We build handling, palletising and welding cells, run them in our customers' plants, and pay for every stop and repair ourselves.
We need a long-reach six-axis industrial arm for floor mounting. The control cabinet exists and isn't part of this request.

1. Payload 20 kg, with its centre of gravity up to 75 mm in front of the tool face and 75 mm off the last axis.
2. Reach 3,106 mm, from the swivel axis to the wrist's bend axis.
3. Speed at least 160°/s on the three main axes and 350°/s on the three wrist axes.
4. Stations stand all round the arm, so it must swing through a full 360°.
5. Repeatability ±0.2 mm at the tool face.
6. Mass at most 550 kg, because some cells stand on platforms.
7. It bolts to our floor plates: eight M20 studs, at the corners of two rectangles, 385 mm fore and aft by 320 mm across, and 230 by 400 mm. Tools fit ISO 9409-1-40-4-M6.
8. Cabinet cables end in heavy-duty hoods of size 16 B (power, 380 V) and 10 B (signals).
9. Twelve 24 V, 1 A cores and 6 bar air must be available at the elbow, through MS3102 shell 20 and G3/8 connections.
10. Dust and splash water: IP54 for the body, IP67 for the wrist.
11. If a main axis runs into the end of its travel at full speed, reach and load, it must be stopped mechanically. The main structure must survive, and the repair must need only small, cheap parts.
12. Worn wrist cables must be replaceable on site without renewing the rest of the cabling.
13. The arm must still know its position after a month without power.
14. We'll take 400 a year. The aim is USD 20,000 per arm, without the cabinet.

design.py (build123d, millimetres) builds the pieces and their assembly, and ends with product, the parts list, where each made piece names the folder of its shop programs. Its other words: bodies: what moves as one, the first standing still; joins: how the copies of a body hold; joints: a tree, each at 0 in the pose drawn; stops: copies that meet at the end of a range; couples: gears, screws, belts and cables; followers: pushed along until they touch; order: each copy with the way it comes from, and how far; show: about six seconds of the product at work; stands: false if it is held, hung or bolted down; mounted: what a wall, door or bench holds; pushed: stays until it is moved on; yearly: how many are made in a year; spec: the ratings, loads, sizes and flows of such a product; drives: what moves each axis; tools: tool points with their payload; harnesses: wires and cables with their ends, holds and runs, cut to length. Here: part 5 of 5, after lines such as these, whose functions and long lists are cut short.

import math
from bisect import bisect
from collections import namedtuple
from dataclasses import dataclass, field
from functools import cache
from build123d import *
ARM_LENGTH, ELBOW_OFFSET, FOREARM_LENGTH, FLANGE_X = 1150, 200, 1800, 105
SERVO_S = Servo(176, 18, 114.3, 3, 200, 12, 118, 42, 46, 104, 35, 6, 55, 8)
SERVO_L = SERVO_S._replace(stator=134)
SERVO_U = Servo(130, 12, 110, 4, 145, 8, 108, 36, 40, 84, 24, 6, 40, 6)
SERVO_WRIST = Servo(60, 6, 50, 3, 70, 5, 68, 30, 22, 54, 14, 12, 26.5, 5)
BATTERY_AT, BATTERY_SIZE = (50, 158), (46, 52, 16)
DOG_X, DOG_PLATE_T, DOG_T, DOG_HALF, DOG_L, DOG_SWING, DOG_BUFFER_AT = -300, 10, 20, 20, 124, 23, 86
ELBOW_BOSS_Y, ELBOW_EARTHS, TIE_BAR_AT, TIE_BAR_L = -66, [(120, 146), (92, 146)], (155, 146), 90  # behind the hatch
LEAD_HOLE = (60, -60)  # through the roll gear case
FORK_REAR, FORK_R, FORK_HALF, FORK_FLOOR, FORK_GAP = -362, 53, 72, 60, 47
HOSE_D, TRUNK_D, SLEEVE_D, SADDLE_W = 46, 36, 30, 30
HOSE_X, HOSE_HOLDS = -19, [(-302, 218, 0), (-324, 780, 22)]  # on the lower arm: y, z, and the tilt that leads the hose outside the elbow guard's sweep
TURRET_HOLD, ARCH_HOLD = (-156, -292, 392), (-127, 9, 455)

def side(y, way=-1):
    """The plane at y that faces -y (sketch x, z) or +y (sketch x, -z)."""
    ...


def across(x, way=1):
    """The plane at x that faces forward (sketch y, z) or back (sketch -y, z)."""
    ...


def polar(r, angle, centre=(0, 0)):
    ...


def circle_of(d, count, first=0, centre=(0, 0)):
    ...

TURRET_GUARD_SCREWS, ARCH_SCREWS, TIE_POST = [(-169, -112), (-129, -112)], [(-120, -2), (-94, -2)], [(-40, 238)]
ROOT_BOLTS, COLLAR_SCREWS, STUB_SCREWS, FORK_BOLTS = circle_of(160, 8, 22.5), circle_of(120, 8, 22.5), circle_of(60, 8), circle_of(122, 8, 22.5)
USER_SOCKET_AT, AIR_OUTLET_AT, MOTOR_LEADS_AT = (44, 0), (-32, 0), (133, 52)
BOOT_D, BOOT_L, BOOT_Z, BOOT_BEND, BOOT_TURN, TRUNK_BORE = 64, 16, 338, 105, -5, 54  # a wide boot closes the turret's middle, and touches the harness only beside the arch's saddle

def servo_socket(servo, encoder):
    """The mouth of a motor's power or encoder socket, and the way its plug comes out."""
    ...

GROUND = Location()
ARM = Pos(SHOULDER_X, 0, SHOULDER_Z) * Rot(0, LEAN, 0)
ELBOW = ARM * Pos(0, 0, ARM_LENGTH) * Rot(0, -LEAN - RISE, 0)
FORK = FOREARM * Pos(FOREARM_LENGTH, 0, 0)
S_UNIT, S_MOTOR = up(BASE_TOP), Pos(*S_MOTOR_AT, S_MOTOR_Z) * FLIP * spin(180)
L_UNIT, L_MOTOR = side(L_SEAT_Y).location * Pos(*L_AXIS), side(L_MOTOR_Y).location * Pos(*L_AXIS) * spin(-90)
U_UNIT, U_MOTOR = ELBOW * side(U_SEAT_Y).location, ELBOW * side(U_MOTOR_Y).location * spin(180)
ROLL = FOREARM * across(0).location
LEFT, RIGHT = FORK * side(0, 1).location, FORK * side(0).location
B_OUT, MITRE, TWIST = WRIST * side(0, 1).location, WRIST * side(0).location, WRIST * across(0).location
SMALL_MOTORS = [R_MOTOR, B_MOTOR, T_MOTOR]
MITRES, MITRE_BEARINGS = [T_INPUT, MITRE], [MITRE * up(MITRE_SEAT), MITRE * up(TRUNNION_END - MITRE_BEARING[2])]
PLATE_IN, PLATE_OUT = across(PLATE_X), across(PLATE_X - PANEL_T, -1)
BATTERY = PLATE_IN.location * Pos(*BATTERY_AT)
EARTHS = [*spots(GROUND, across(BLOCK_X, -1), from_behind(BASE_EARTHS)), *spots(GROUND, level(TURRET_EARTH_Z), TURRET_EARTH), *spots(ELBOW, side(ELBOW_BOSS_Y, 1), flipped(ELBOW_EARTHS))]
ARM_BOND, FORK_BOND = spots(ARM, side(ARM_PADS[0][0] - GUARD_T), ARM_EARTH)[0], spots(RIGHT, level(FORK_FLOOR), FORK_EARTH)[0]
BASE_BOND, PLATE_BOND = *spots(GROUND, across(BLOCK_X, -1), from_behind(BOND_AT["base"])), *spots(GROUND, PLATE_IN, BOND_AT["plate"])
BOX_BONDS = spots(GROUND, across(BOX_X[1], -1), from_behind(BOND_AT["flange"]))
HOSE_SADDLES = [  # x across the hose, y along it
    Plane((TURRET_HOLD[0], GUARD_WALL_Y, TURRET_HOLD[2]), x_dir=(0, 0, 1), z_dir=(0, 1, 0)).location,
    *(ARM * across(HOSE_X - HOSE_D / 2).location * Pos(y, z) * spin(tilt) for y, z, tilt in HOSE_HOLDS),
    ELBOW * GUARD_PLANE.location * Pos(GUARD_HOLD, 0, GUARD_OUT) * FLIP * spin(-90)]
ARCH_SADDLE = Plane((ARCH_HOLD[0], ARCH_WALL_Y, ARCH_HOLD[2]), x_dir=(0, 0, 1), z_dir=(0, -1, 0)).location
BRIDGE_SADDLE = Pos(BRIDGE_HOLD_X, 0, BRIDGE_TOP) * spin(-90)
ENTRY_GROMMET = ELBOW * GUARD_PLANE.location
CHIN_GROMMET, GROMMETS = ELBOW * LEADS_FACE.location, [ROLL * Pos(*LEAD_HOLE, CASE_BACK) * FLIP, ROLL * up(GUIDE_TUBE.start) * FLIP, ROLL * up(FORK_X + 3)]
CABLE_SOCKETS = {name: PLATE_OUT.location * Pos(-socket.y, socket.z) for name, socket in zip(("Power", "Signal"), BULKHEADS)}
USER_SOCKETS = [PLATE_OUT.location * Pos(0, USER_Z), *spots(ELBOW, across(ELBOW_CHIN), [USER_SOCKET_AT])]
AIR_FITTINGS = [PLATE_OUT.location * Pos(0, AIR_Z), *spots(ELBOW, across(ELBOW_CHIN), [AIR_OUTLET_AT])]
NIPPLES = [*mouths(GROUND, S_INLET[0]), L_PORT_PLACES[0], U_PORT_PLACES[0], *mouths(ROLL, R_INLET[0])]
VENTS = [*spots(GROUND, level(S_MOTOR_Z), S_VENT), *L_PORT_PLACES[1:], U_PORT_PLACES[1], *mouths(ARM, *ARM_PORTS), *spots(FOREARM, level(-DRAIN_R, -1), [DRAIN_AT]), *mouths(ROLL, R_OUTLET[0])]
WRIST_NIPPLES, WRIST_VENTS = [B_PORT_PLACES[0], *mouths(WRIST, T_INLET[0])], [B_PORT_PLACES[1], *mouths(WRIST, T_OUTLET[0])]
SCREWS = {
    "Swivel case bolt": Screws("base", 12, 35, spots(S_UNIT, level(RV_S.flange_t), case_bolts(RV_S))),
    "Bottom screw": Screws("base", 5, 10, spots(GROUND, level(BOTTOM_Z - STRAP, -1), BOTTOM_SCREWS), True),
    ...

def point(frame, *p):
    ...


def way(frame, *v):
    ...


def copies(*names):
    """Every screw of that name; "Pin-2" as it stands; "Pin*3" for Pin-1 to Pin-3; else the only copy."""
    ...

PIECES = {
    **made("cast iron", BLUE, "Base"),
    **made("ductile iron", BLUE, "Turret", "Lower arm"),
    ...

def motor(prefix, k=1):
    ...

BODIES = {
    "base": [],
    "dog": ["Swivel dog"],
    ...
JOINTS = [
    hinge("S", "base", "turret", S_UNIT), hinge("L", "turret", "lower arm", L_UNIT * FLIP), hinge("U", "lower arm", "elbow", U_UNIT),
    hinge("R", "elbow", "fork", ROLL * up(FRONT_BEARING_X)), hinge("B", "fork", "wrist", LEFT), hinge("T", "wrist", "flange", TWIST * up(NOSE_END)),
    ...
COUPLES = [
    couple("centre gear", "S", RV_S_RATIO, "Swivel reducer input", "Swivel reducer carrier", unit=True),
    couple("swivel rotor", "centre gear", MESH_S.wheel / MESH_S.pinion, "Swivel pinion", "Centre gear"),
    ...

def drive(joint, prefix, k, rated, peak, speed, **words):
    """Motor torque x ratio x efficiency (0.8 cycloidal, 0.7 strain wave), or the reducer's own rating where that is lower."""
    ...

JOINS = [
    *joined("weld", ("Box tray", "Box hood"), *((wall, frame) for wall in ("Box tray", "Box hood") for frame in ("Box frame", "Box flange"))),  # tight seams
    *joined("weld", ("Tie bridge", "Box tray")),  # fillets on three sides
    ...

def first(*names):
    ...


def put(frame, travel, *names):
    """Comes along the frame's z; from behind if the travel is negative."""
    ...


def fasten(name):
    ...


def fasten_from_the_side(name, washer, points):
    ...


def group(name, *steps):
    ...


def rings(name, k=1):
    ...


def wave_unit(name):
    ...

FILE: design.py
def cycloid_unit(name):
    return f"{name} reducer case", f"{name} reducer carrier", "Swivel reducer input" if name == "Swivel" else f"{name} crank gear*3"


def sealed_reducer(name, *steps):
    return group(f"{name} reducer", first(*cycloid_unit(name)), {"put": copies(f"{name} O-ring"), "in_place": "opened"}, *steps)


def geared_motor(name, frame):
    return group(f"{name} motor", first(*motor(name), f"{name} rotor"), put(frame, 60, f"{name} pinion"), fasten(f"{name} pinion screw"))


def fittings(k, *vents):
    return put(NIPPLES[k - 1], 15, f"Grease nipple-{k}", *(f"Vent plug-{n}" for n in vents))


def mitre_steps(k, gear):
    frame = MITRES[k - 1]
    return [put(frame, -25, f"Mitre shim-{k}"), put(frame * across(0).location, 8, f"Gear key-{k}"), put(frame, -30, gear), put(frame, -10, f"Mitre washer-{k}"), put(frame, -12, f"Mitre screw-{k}")]


def belt_drive(name, k, frame):
    a, b = 2 * k - 1, 2 * k
    return [
        group(f"{name} motor", first(*motor("Wrist", k + 1), f"Wrist rotor-{k + 1}"), put(frame, 30, f"Motor plate-{k}"), fasten(f"{name} motor screw")),
        put(frame, 140, f"@{name} motor"), put(frame, 10, f"{name} plate washer*4"), fasten(f"{name} plate screw"), put(frame, 20, f"Pulley-{a}", f"Pulley-{b}"), put(frame, 20, f"{name} belt"),
        put(frame, 10, f"Pulley washer-{a}", f"Pulley washer-{b}"), put(frame, 15, f"Pulley screw-{a}", f"Pulley screw-{b}")]


REAR, HATCH_SIDE = PLATE_OUT.location, side(0, 1).location
ORDER = [
    first("Base"),
    group("dog", first("Dog plate"), put(GROUND, 25, "Dog stop"), put(GROUND, 25, "Buffer*2"), put(GROUND, 30, "Dog buffer screw"), put(GROUND, 25, "Swivel dog"), put(GROUND, 35, "Dog pivot")),
    put(GROUND, 55, "Dog dowel*2"), put(GROUND, 30, "@dog"), fasten("Dog plate bolt"),
    sealed_reducer("Swivel", put(GROUND, 20, "Centre gear"), fasten("Centre gear screw"), put(GROUND, -170, "Cable tube"), fasten("Cable tube screw"),
                   {"put": copies("Tube O-ring"), "in_place": "opened"}, put(GROUND, 40, *rings("Gear bearing")), put(GROUND, 30, "Turret dowel*2")),
    put(GROUND, 80, "@Swivel reducer"), fasten("Swivel case bolt"),
    group("turret", first("Turret"), put(GROUND, -70, "Gear seal", "Stop pin"), put(L_MOTOR, -20, "Shoulder seal"),
          fittings(1), fittings(2, 2, 3), put(GROUND, 15, "Vent plug-1", "Tie post")),
    put(GROUND, 100, "@turret"), fasten("Turret bolt"),
    put(GROUND, 19, "Trunk boot"), put(GROUND, 20, "Arch post"), fasten("Arch post screw"), put(GROUND, 20, "Turret guard"), fasten("Turret guard screw"),
    geared_motor("Swivel", S_MOTOR), put(GROUND, 90, "@Swivel motor"), fasten("Swivel motor bolt"),
    sealed_reducer("Shoulder", put(L_UNIT, 25, "Hub dowel")), put(L_UNIT, 100, "@Shoulder reducer"), fasten("Shoulder case bolt"),
    geared_motor("Shoulder", L_MOTOR), put(L_MOTOR, -170, "@Shoulder motor"), fasten("Shoulder motor bolt"),
    group("lower arm", first("Lower arm"), put(L_UNIT, -20, "Core plug*2"), put(L_UNIT, -25, "Buffer-3", "Buffer-4", "Elbow buffer*2"), put(L_UNIT, -30, "Arm buffer screw")),
    put(L_UNIT, 60, "@lower arm"), fasten("Arm hub bolt"), put(L_UNIT, 80, "Vent plug-5", "Vent plug-6", "Vent plug-7"), put(L_UNIT, 20, "Lower bracket", "Upper bracket"), fasten("Bracket screw"),
    sealed_reducer("Elbow", put(U_UNIT, 15, "Head dowel")), geared_motor("Elbow", U_MOTOR),
    group("elbow", first("Elbow housing"), put(U_MOTOR, -20, "Elbow seal"), fittings(3, 4), put(ROLL, -12, "Elbow dowel*2"), put(ROLL, 12, "Elbow dowel-3"),
          put(U_UNIT, 60, "@Elbow reducer"), fasten("Elbow case bolt"), put(U_MOTOR, -240, "@Elbow motor"), fasten("Elbow motor bolt")),
    put(U_UNIT, -60, "@elbow"), fasten("Arm head bolt"), put(U_UNIT, 20, "Elbow guard"), fasten("Elbow guard screw"),
    group("roll shaft", first("Roll tube"), put(ROLL, -40, "Shaft flange"), put(ROLL, 40, "Shaft stub"), put(ROLL, -10, "Guide seal")),
    group("roll unit", first(*wave_unit("Roll")), put(ROLL, -10, "Roll gear"), fasten("Roll gear screw")),
    group("roll motor", first(*motor("Wrist"), "Wrist rotor-1"), put(ROLL, 20, "Roll pinion"), put(ROLL, 10, "Pinion washer"), fasten("Roll pinion screw")),
    group("roll drive", first("Roll gear case"), put(ROLL, -100, "Guide tube"), put(ROLL, 85, "@roll unit"), fasten("Roll case screw"), put(ROLL, -40, "@roll motor"), fasten("Roll motor screw"),
          put(ROLL, 20, "@roll shaft"), put(ROLL, 1180, "Roll shaft screw"), fittings(4), put(VENTS[8], 15, "Vent plug-9")),
    put(ROLL, -1340, "@roll drive"), fasten("Gear case screw"), put(ROLL, 930, "Forearm tube"), put(ROLL, 10, "Forearm washer*8"), fasten("Forearm bolt"), put(VENTS[7], 15, "Vent plug-8"),
    put(ROLL, 20, *rings("Front bearing")), put(ROLL, 30, "Collar"), fasten("Collar screw"), put(ROLL, 12, "Roll seal"), put(ROLL, 20, "Roll flange"), fasten("Roll flange screw"),
    put(ROLL, 15, "Wrist dowel-1", "Lead grommet-3"), put(ROLL, 20, "Wrist fork"), *fasten_from_the_side("Fork bolt", "Fork washer", FORK_BOLTS),
    group("bend unit", first(*wave_unit("Bend")), put(LEFT, -10, "Wrist dowel-4", "Wrist dowel-5"), put(LEFT, 10, "Wrist nipple-1", "Wrist vent-1")),
    group("wrist housing", first("Wrist housing"), put(WRIST_NIPPLES[1], 10, "Wrist nipple-2"), put(WRIST_VENTS[1], 10, "Wrist vent-2")),
    put(TWIST, 130, "@wrist housing"), put(LEFT, 50, "@bend unit"), fasten("Bend case screw"), put(LEFT, -105, "Bend washer*8"), fasten("Bend output screw"),
    group("mitre shaft", first("Mitre shaft"), *mitre_steps(2, "Mitre pinion")),
    group("trunnion", first("Trunnion"), put(MITRE, -15, *rings("Mitre bearing")), put(MITRE, -70, "@mitre shaft"), put(MITRE, 60, "Bearing spacer"),
          put(MITRE, 40, *rings("Mitre bearing", 2)), put(MITRE, 30, "Pulley spacer"), put(MITRE * across(0).location, 8, "Mitre key")),
    put(MITRE, 65, "@trunnion"), fasten("Trunnion screw"),
    group("bearing cap", first("Bearing cap"), put(RIGHT, -25, "Cheek shim"), put(RIGHT, -25, *rings("Cheek bearing")), put(RIGHT, -10, "Cheek seal"), put(RIGHT, 10, "Spacer seal")),
    put(RIGHT, 50, "@bearing cap"), fasten("Bearing cap screw"),
    group("twist unit", first(*wave_unit("Twist")), *mitre_steps(1, "Mitre gear"), put(TWIST, 10, "Wrist dowel-2")),
    {**put(TWIST, 65, "@twist unit"), "lead": 160, "at": point(TWIST)},  # turned as the spiral teeth slide into mesh
    put(TWIST, 45, "Wrist dowel-3"), put(TWIST, 30, "Nose cap"), fasten("Nose screw"), put(TWIST, 10, "Flange seal"), put(TWIST, 15, "Tool flange"), fasten("Tool flange screw"),
    group("box", first("Box tray"), put(GROUND, 20, "Tie bridge"), put(GROUND, 60, "Box hood"), put(REAR, 10, "Box frame"), put(REAR, -80, "Box flange"), put(GROUND, 15, "Box plug")),

    put(REAR, 30, "Base gasket"), put(REAR, 80, "@box"), put(HATCH_SIDE, 175, "Tie bar"), fasten("Box screw"),
    *(put(at, 12, f"Earth screw-{k + 1}") for k, at in enumerate(EARTHS)), fasten("Arm earth screw"), fasten("Fork earth screw"), fasten("Base earth screw"), fasten("Box earth screw"),
    put(GROUND, 30, "Trunk saddle-2"), fasten("Bridge saddle screw"),
    put(ARCH_SADDLE, 30, "Trunk saddle-1"), fasten("Trunk saddle screw"), *(put(at, 20, f"Hose saddle-{k + 1}") for k, at in enumerate(HOSE_SADDLES)),
    fasten("Turret saddle screw"), fasten("Arm saddle screw"), fasten("Elbow saddle screw"),
    put(ENTRY_GROMMET, 15, "Entry grommet"), put(CHIN_GROMMET, 15, "Chin grommet"), put(ROLL, -15, "Lead grommet*2"),
    put(ROLL, 20, "User socket-2", "Air fitting-2"), fasten("Elbow user screw"), put(ROLL, 16, "Air plug-2", "Socket cap-2"), *belt_drive("Twist", 2, RIGHT), *belt_drive("Bend", 1, LEFT),
    group("connector plate", first("Connector plate"), put(REAR, 20, "Power socket", "Signal socket", "User socket-1", "Air fitting-1"), fasten("Socket screw"), fasten("Plate user screw"),
          put(REAR, -20, "Lock nut"), put(REAR, 16, "Air plug-1", "Socket cap-1"),
          put(REAR, -10, "Board spacer*4"), put(REAR, -10, "Battery board"), fasten("Board screw"), put(REAR, -10, "Battery"), put(REAR, -20, "Battery clip"), fasten("Clip screw"),
          fasten("Panel earth screw")),
    put(REAR, 10, "Box gasket"), put(REAR, 40, "@connector plate"), fasten("Plate screw"), put(GROUND, -10, "Bottom cover"), fasten("Bottom screw"),
    put(HATCH_SIDE, 10, "Hatch gasket"), put(HATCH_SIDE, 10, "Hatch cover"), fasten("Hatch screw"), put(ROLL, -140, "Rear cover"), fasten("Rear cover screw"),
    put(LEFT, 25, "Cover gasket-1"), put(LEFT, 25, "Side cover-1"), fasten("Left cover screw"), put(RIGHT, 25, "Cover gasket-2"), put(RIGHT, 25, "Side cover-2"), fasten("Right cover screw")]

# ---------------------------------------------------------------- Wiring
# The cabinet (3.5 kVA, three-phase 380 V) holds the fuses, the six amplifiers and the two-channel stop circuit, whose contactors cut the drives and let the brakes fall in.
#   Motor phases  400 V from one amplifier each: S 11.9 A (29 peak), L 21 A (52), U 8.4 A (21), R, B and T 1.5 A (4.5); power socket to the motor's plug, with PE
#   Earth         6 mm2 from the power socket's PE contact to the base; from there a bonding wire to turret, lower arm and elbow, and on to the fork.
#                 6 mm2 also from the base to the welded box with its bridge and saddle, and from the box to its plate.
#                 Each ring has a screw of its own on bare metal, and each motor its own PE core
#   Brakes        24 V from the cabinet's brake outputs: 1 A on S and L, 0.5 A on U, 0.3 A on R, B and T; a pair beside each motor's phases
#   Encoders      a cable of three twisted pairs to each: 5 V at 0.1 A, serial data, and back-up; its screen's drain has a contact at both ends
#   Back-up       3.6 V from the pack through the battery board, 40 uA each; it joins the encoder's pair in a twin crimp at the signal socket
#   User          two such cables (24 V, 1 A a core) and an air hose (6 bar) from the connector plate to the elbow housing
# Everything that lies beside the phases is insulated for 600 V. The arm's harness and the wrist's part at three unlike plugs behind the elbow's hatch.
PHASES = {"S": (2.5, 11.9, 1), "L": (6, 21, 1), "U": (1.5, 8.4, 0.5), **dict.fromkeys("RBT", (1.5, 1.5, 0.3))}  # mm2, amps, the brake's amps
SHEATHED = {"S": 11, "L": 14, "U": 9.5}  # these have a jacket of this diameter where they run in the open; in the joints all motor leads are single wires
MOTORS = {"S": ("Swivel", 1, SERVO_S, S_MOTOR), "L": ("Shoulder", 1, SERVO_L, L_MOTOR), "U": ("Elbow", 1, SERVO_U, U_MOTOR),
          **{axis: ("Wrist", k + 1, SERVO_WRIST, at) for k, (axis, at) in enumerate(zip("RBT", SMALL_MOTORS))}}
PLUGS = {SERVO_S: ("M23 6", "M12 8"), SERVO_L: ("M40 6", "M12 8"), SERVO_U: ("M23 6", "M12 8"), SERVO_WRIST: ("M12 power 6", "Micro-Fit 2x4")}  # power (630 V, PE leads), encoder
# The contacts of U, V, W, PE and the brake's pair. The earth contact, which is joined to the shell, is the third of an M23, the fourth of an M40 (U, V, W, PE, +, -) and the sixth of an M-coded M12
POWER_PINS = {"M23 6": (1, 2, 6, 3, 4, 5), "M40 6": (1, 2, 3, 4, 5, 6), "M12 power 6": (1, 2, 3, 6, 4, 5)}
PLUG_WORDS = {"L power": {"exit": [0, 1, 0]}, **{f"U {kind}": {"exit": way(ELBOW, 0, 0, -1), "fitted_in_place": True} for kind in ("power", "encoder")}}
PARTING_X, PARTING = 88, {"phases": ("Mega-Fit 2x6", 48, 124), "brakes": ("Mini-Fit 2x3", 66, 154), "encoders": ("Micro-Fit 2x11", 54, 140)}  # in the elbow housing: plug, y, z


def end(on, by, frame, p, out=(0, 0, 1), **words):
    return {"on": on, "by": by, "at": point(frame, *p), "out": way(frame, *out), **words}


def motor_ends(axes):
    ends = {}
    for axis in axes:
        prefix, k, servo, frame = MOTORS[axis]
        for encoder, (kind, part) in enumerate((("power", "stator"), ("encoder", "encoder"))):
            words = {"row": way(frame, 0, 1 - encoder, encoder), "keyed": "B's leads are too short to reach motor T", "fitted_in_place": True} if servo is SERVO_WRIST else PLUG_WORDS.get(f"{axis} {kind}", {})
            ends[f"{axis} {kind}"] = end(f"{prefix} {part}-{k}", PLUGS[servo][encoder], frame, *servo_socket(servo, encoder), **words)
    return ends


def parting_ends(other, out):
    return {name: {"by": plug, "body": "elbow", "at": point(ELBOW, PARTING_X, y, z), "out": way(ELBOW, out, 0, 0), "row": way(ELBOW, 0, 1, 0), "mates": f"{other}.{name}"}
            for name, (plug, y, z) in PARTING.items()}


def ring_end(on, frame, out, m=6):
    return end(on, f"ring M{m}", frame, (0, 0, 0), out, row=way(frame))


def insert_end(name, pins, columns, pitch):
    frame, rows = CABLE_SOCKETS[name], pins // columns
    at = {str(n + 1): point(frame, pitch * (n % columns - (columns - 1) / 2), pitch * (n // columns - (rows - 1) / 2), -10) for n in range(pins)}
    return end(f"{name} socket-1", "ferrule", frame, (0, 0, -10), (0, 0, -1), pins=at)


def saddled(copy, frame, d):
    return {"by": copy, "at": point(frame, 0, 0, d / 2), "along": way(frame, 0, 1, 0), "after": copy}


def breakout(frame, p, along):
    return {"at": point(frame, *p), "along": way(frame, *along)}


def gripped(copy, frame):
    return {"by": copy, **breakout(frame, (0, 0, -3.5), (0, 0, 1))}


def via(frame, *points):
    return [point(frame, *p) for p in points]


def hanging(r, centre, to_y):
    """A loop under the elbow, from the grommet round to motor U."""
    return via(ELBOW, *((x, MOTOR_LEADS_AT[1] + (to_y - MOTOR_LEADS_AT[1]) * k / 9, z) for k in range(1, 9) for x, z in [polar(r, -20 * k, centre)]))


def covered(cover, *run):
    return {"via": list(run), "cover": cover}


def motor_cores(axis):
    """Net, pin at the base, number of the core, pin at the motor, colour, mm2, amps."""
    (mm2, amps, brake), pins = PHASES[axis], POWER_PINS[PLUGS[MOTORS[axis][2]][0]]
    cores = [("U", "red", mm2, amps), ("V", "white", mm2, amps), ("W", "black", mm2, amps), ("PE", "green-yellow", mm2, 0), ("BRAKE_24V", "brown", 0.5, brake), ("BRAKE_0V", "blue", 0.5, brake)]
    return [(f"{axis}_{net}", 6 * list(MOTORS).index(axis) + n + 1, n + 1, pins[n], *core) for n, (net, *core) in enumerate(cores)]


def motor_wires(axes, beyond=False):
    """From the base to a jacket or to the plugs in the elbow, or from these on to the motors."""
    for axis in axes:
        k = "RBT".find(axis)
        for net, base, core, pin, colour, mm2, amps in motor_cores(axis):
            middle = f"{axis} jacket.{core}" if axis in SHEATHED else f"phases.{4 * k + core}" if core <= 4 else f"brakes.{2 * k + core - 4}"
            yield [net, *((middle, f"{axis} power.{pin}") if beyond else (f"power.{base}", middle)), f"{mm2} mm2 {colour} flex 600 V", amps]


def motor_cable(axis):
    return {"kind": f"6x{PHASES[axis][0]} robot cable 600 V", "d": SHEATHED[axis], "from": f"{axis} jacket", "to": f"{axis} power",
            "cores": [[net, str(core), str(pin), f"{colour} {mm2} mm2", amps] for net, _, core, pin, colour, mm2, amps in motor_cores(axis)]}


def paired_cable(cores, start, finish):
    """Three pairs and the drain. cores: (net, amps); start, finish: an end, and which group of seven contacts there."""
    colours = ("red", "black", "blue", "white", "orange", "grey", "clear")
    return {"kind": "6x0.2 twisted pair screened robot cable 600 V with drain", "d": 5.2, "from": start[0], "to": finish[0],
            "cores": [[net, str(7 * start[1] + n + 1), str(7 * finish[1] + n + 1), colour, amps] for n, ((net, amps), colour) in enumerate(zip([*cores, ("SCREEN", 0)], colours))]}


def encoder_cable(axis, beyond=False):
    cores = [(f"{axis}_5V", 0.1), (f"{axis}_0V", 0.1), (f"{axis}_DATA_P", 0.01), (f"{axis}_DATA_N", 0.01), (f"BAT_{axis}", 0.001), ("GND", 0.001)]
    stations = [("signal", list(MOTORS).index(axis)), *[("encoders", "RBT".find(axis))] * (axis in "RBT"), (f"{axis} encoder", 0)]
    return paired_cable(cores, *stations[beyond:beyond + 2])


def back_up_wires(k, axis):
    return [[net, f"back-up.{2 * k + n + 1}", f"signal.{7 * k + n + 5}", f"0.2 mm2 {colour} flex", 0.001] for n, (net, colour) in enumerate(((f"BAT_{axis}", "orange"), ("GND", "grey")))]


def bond(a, b, mm2):
    return ["PE", f"{a}.1", f"{b}.1", f"{mm2} mm2 green-yellow flex 600 V"]


# Under each saddle and grommet, and at the boot's small end, the bundle is built up with tape until it is gripped and sealed; the tape is left out
# Between bridge and arch the wires lie loose and greased in an open braid. They fill a third of the swivel's bore, and the whole length takes the turn of S
HOSE, TRUNK, SLEEVE = (f"grey sleeve {d - 1}" for d in (HOSE_D, TRUNK_D, SLEEVE_D))
HARNESSES = [{
    "name": "Arm", "after": "Box screw-1",
    "ends": {
        "power": insert_end("Power", 36, 4, 7), "signal": insert_end("Signal", 42, 6, 5), "back-up": {"board": "Battery board-1", "ref": "J3"},
        **{name: end(f"User socket-{k + 1}", "solder", at, (0, 0, -14), (0, 0, -1), pins={str(n + 1): point(at, *p, -14) for n, p in enumerate(circle_of(14, 10) + circle_of(6, 4))})
           for k, (name, at) in enumerate(zip(("user in", "user out"), USER_SOCKETS))},
        **{name: end(f"Air fitting-{k + 1}", "fitting", at, (0, 0, -14), (0, 0, -1)) for k, (name, at) in enumerate(zip(("air in", "air out"), AIR_FITTINGS))},
        **{f"{axis} jacket": {"by": "strip", "body": "turret", **breakout(GROUND, at, along)} for axis, at, along in (("S", (-232, 24, 452), (-1, 0.3, 0)), ("L", (10, 240, 332), (1, 0, 0.2)))},
        "U jacket": {"by": "strip", "body": "elbow", **breakout(ELBOW, (*MOTOR_LEADS_AT, 0), (0, 0, -1))},
        **motor_ends("SLU"), **parting_ends("Wrist", 1),
        "base earth": ring_end("Base-1", EARTHS[1], (0, -1, 0)), "turret earth": ring_end("Turret-1", EARTHS[2], (-1, 0, 0)),
        "arm earth": ring_end("Lower bracket-1", ARM_BOND, (-1, 0, 0)), "elbow earth": ring_end("Elbow housing-1", EARTHS[3], (0, 1, 0)),
        "splice": {"by": "splice", "body": "turret", **breakout(GROUND, (-218, 0, 390), (0, 0, -1))}},
    "holds": {
        "bridge": saddled("Trunk saddle-2", BRIDGE_SADDLE, TRUNK_D),
        "arch": saddled("Trunk saddle-1", ARCH_SADDLE, TRUNK_D),
        "motors": breakout(GROUND, (ARCH_HOLD[0] - 43, *ARCH_HOLD[1:]), (-1, 0, 0)),
        "post": {"tie": "Tie post-1", **breakout(GROUND, (*TIE_POST[0], 327), (1, 0, 0))},
        **{name: saddled(f"Hose saddle-{k + 1}", at, HOSE_D) for k, (name, at) in enumerate(zip(("turret", "low", "high", "guard"), HOSE_SADDLES))},
        "entry": gripped("Entry grommet-1", ENTRY_GROMMET), "chin": gripped("Chin grommet-1", CHIN_GROMMET),
        "elbow": {"tie": "Tie bar-1", **breakout(ELBOW, (TIE_BAR_AT[0], 4, TIE_BAR_AT[1] - 19), (-1, 0.5, -0.2))}},
    "runs": [
        *(covered("spiral", name, 235, "bridge") for name in ("power", "signal")), covered("spiral", "user in", 220, "bridge"), ["air in", 220, "bridge"],
        covered("sleeve", "back-up", 145, [-305, -62, 110], "signal"), ["base earth", 175, [-245, -40, 110], "bridge"],
        covered("braid", "bridge", 1080, [-100, -55, 55], [5, -120, 35], [112, -40, 30], [85, 80, 35], [10, 60, 60], [0, 0, 150], [0, 0, 230], [0, 0, BOOT_Z], [-31, 3, 424], "arch"),
        covered(f"sleeve {TRUNK_D - 1}", "arch", 43.2, "motors"),
        covered("sleeve", "motors", 65, "S jacket"), ["S jacket", 195, [-285, 70, 440], "S power"], covered("sleeve", "motors", 205, [-225, 60, 490], "S encoder"),
        covered("sleeve", "motors", 90, "splice"), covered("sleeve", "splice", 115, "turret earth"),
        covered("sleeve", "motors", 445, [-235, 60, 390], [-200, 190, 335], "post"),
        covered("sleeve", "post", 51, "L jacket"), ["L jacket", 215, [100, 250, 355], "L power"], covered("sleeve", "post", 255, [100, 235, 350], "L encoder"),
        covered(TRUNK, "motors", 405, [-222, -40, 430], [-232, -160, 392], [-214, -268, 388], "turret"),
        covered(HOSE, "turret", 572, *via(ARM, (-167, -320, -38), (-84, -320, -42), (-15, -315, 9)), "low"),
        covered(HOSE, "low", 565, *via(ARM, (HOSE_X - 8, -304, 660)), "high"), covered("sleeve", "low", 110, *via(ARM, (-36, -270, 280)), "arm earth"),
        covered(HOSE, "high", 585, *via(ARM, (-26, -356, 865), (-38, -382, 970), (-16, -376, 1085), (38, -338, 1195)), "guard"),
        covered(SLEEVE, "guard", 278, *via(ENTRY_GROMMET, (-10, 0, 175), (0, 0, 80)), "entry"), covered("braid", "entry", 119, "elbow"),
        covered("braid", "elbow", 250, *via(ELBOW, (112, 20, 80), (125, 30, 20)), "user out"), ["elbow", 215, *via(ELBOW, (110, 0, 80), (120, -25, 25)), "air out"],
        ["elbow", 110, *via(ELBOW, (118, -20, 115)), "elbow earth"], *(covered("braid", "elbow", length, name) for name, length in zip(PARTING, (75, 95, 84))),
        covered("sleeve", "elbow", 165, *via(ELBOW, (118, 40, 70)), "U jacket"), ["U jacket", 53.2, "chin"],
        ["chin", 470, *hanging(118, (38, -86), 46), "U power"], ["chin", 440, *hanging(102, (42, -86), 132), "U encoder"]],
    "wires": [*motor_wires(MOTORS), *(wire for k, axis in enumerate(MOTORS) for wire in back_up_wires(k, axis)),
              bond("base earth", "splice", 6), bond("splice", "turret earth", 6), bond("splice", "arm earth", 2.5), bond("splice", "elbow earth", 2.5)],
    "cables": [*map(motor_cable, SHEATHED), *map(encoder_cable, MOTORS),
               *(paired_cable([(f"USER_{6 * k + n + 1}", 1) for n in range(6)], ("user in", k), ("user out", k)) for k in (0, 1)),
               {"kind": "PU hose 8x5", "d": 8, "from": "air in", "to": "air out"}]
}, {
    "name": "Wrist", "after": "Roll flange screw-1",  # drawn from the hatch through the open roll shaft, before its grommets and the fork go on; its cores are numbered, as the motors' plugs are put on afterwards
    "ends": {**parting_ends("Arm", -1), **motor_ends("RBT"),
             "elbow earth": ring_end("Elbow housing-1", EARTHS[4], (0, 1, 0)), "fork earth": ring_end("Wrist fork-1", FORK_BOND, (1, 0, 0), 4)},
    "holds": {
        **{name: gripped(f"Lead grommet-{k + 1}", GROMMETS[k]) for k, name in enumerate(("case", "guide", "flange"))},
        "plugs": breakout(ROLL, (*LEAD_HOLE, 30), (0, 0, 1)), "neck": breakout(FORK, (FORK_REAR - 70, 0, 0), (1, 0, 0))},
    "runs": [
        *([name, 51.5, "plugs"] for name in PARTING), ["elbow earth", 160, *via(ELBOW, (80, -30, 115), (60, 20, 115)), "plugs"], covered("braid", "plugs", 50, "case"),
        covered("braid", "case", 185, *via(ROLL, (50, -52, -100), (50, -20, -128)), "R power"), ["case", 170, *via(ROLL, (35, -45, -110)), "R encoder"],
        covered("braid", "case", 250, *via(ROLL, (40, -58, -100), (0, -30, -115), (0, 0, -50)), "guide"),
        covered("braid", "guide", 1275, "flange"), covered("braid", "flange", 141, "neck"), ["neck", 120, *via(FORK, (-370, -25, 0)), "fork earth"],
        covered("braid", "neck", 120, *via(FORK, (-370, -34, 10)), "B power"), ["neck", 155, *via(FORK, (-370, -30, -34)), "B encoder"],
        covered("braid", "neck", 245, *via(FORK, (-350, 10, -36), (-275, 25, -38), (-246, 32, -16)), "T power"), ["neck", 240, *via(FORK, (-350, 10, 36), (-270, 36, 38)), "T encoder"]],
    "wires": [*motor_wires("RBT", beyond=True), bond("elbow earth", "fork earth", 2.5)],
    "cables": [encoder_cable(axis, beyond=True) for axis in "RBT"]
}, {
    "name": "Earth lead", "after": "Box screw-1",
    "ends": {"socket": end("Power socket-1", "ferrule", CABLE_SOCKETS["Power"], (0, 38, -10), (0, 0, -1)), "base": ring_end("Base-1", EARTHS[0], (0, -1, 0))},
    "runs": [["socket", 240, [-310, 90, 130], [-260, 50, 100], "base"]],
    "wires": [bond("socket", "base", 6)]
}, {
    "name": "Box earth", "after": "Box screw-1",
    "ends": {"base": ring_end("Base-1", BASE_BOND, (0, -1, 0)), "box": ring_end("Box flange-1", BOX_BONDS[0], (*polar(1, 60), 0))},
    "runs": [["base", 76, "box"]],
    "wires": [bond("base", "box", 6)]
}, {
    "name": "Plate earth", "after": "Box screw-1",
    "ends": {"box": ring_end("Box flange-1", BOX_BONDS[1], (0, 1, 0)), "plate": ring_end("Connector plate-1", PLATE_BOND, (0, 1, 0))},
    "runs": [["box", 230, [-255, -104, 160], [-292, -108, 125], [-330, -104, 160], "plate"]],
    "wires": [bond("box", "plate", 6)]
}, {
    "name": "Battery lead", "after": "Clip screw-1",
    "ends": {"pack": end("Battery-1", "lead", BATTERY, (-15, -BATTERY_SIZE[1] / 2, 8), (0, -1, 0), row=way(BATTERY, 1, 0, 0)), "board": {"board": "Battery board-1", "ref": "J1"}},
    "runs": [covered("twisted", "pack", 130, *via(BATTERY, (-40, -40, 25), (-70, 0, 40)), "board")],
    "wires": [["PACK1", "pack.1", "board.1", "AWG24 red", 0.001], ["GND", "pack.2", "board.2", "AWG24 black", 0.001]]}]

product = {
    "name": "Long-reach six-axis industrial arm, 20 kg at 3106 mm",
    "yearly": 400,
    "pieces": PIECES,
    "bodies": {body: copies(*names, *(name for name, s in SCREWS.items() if s.body == body)) for body, names in BODIES.items()},
    "joins": JOINS,
    "joints": JOINTS,
    "couples": COUPLES,
    # The ranges of S, L and U are the controller's; their hard stops lie 1 to 1.5 degrees beyond, and so are not listed
    "stops": [{"joint": "dog", "at": way_ * DOG_SWING, "between": ["Swivel dog-1", f"Buffer-{k}"]} for k, way_ in ((1, 1), (2, -1))],
    "followers": [{"joint": "dog", "between": ["Swivel dog-1", "Stop pin-1"], "pushed": True}],
    "drives": [
        drive("S", "Swivel", 1, 1700, 4100, 165), drive("L", "Shoulder", 1, 3130, 7800, 178), drive("U", "Elbow", 1, 1110, 2750, 178),
        drive("R", "Wrist", 1, 62, 185, 400), drive("B", "Wrist", 2, 44, 96, 400), drive("T", "Wrist", 3, 21, 44, 600, **{"with": "B"})],
    "tools": [{"on": "Tool flange-1", "at": point(TWIST, 0, 0, FLANGE_X), "payload_kg": 20}],
    "order": ORDER,
    "harnesses": HARNESSES,
    "show": [
        {"move": {"S": -35, "L": 62, "U": -18, "R": 0, "B": -62, "T": 90}, "seconds": 1.4},
        {"move": {"S": -20, "L": 25, "U": 5, "R": 0, "B": -10, "T": 0}, "seconds": 0.9},
        {"move": {"S": 70, "L": 40, "U": 30, "R": 150, "B": -150, "T": -200}, "seconds": 1.4},
        {"move": {"S": 95, "L": 80, "U": 25, "R": 0, "B": -35, "T": 200}, "seconds": 1.2},
        {"move": {"S": 0, "L": 0, "U": 0, "R": 0, "B": 0, "T": 0}, "seconds": 1.5}],
    "stands": False,
    "mounted": ["Base-1"],
    "spec": {"grams": 495000, "ip": 54, "mates": [["Tool flange-1", "PCD 40"]]}}
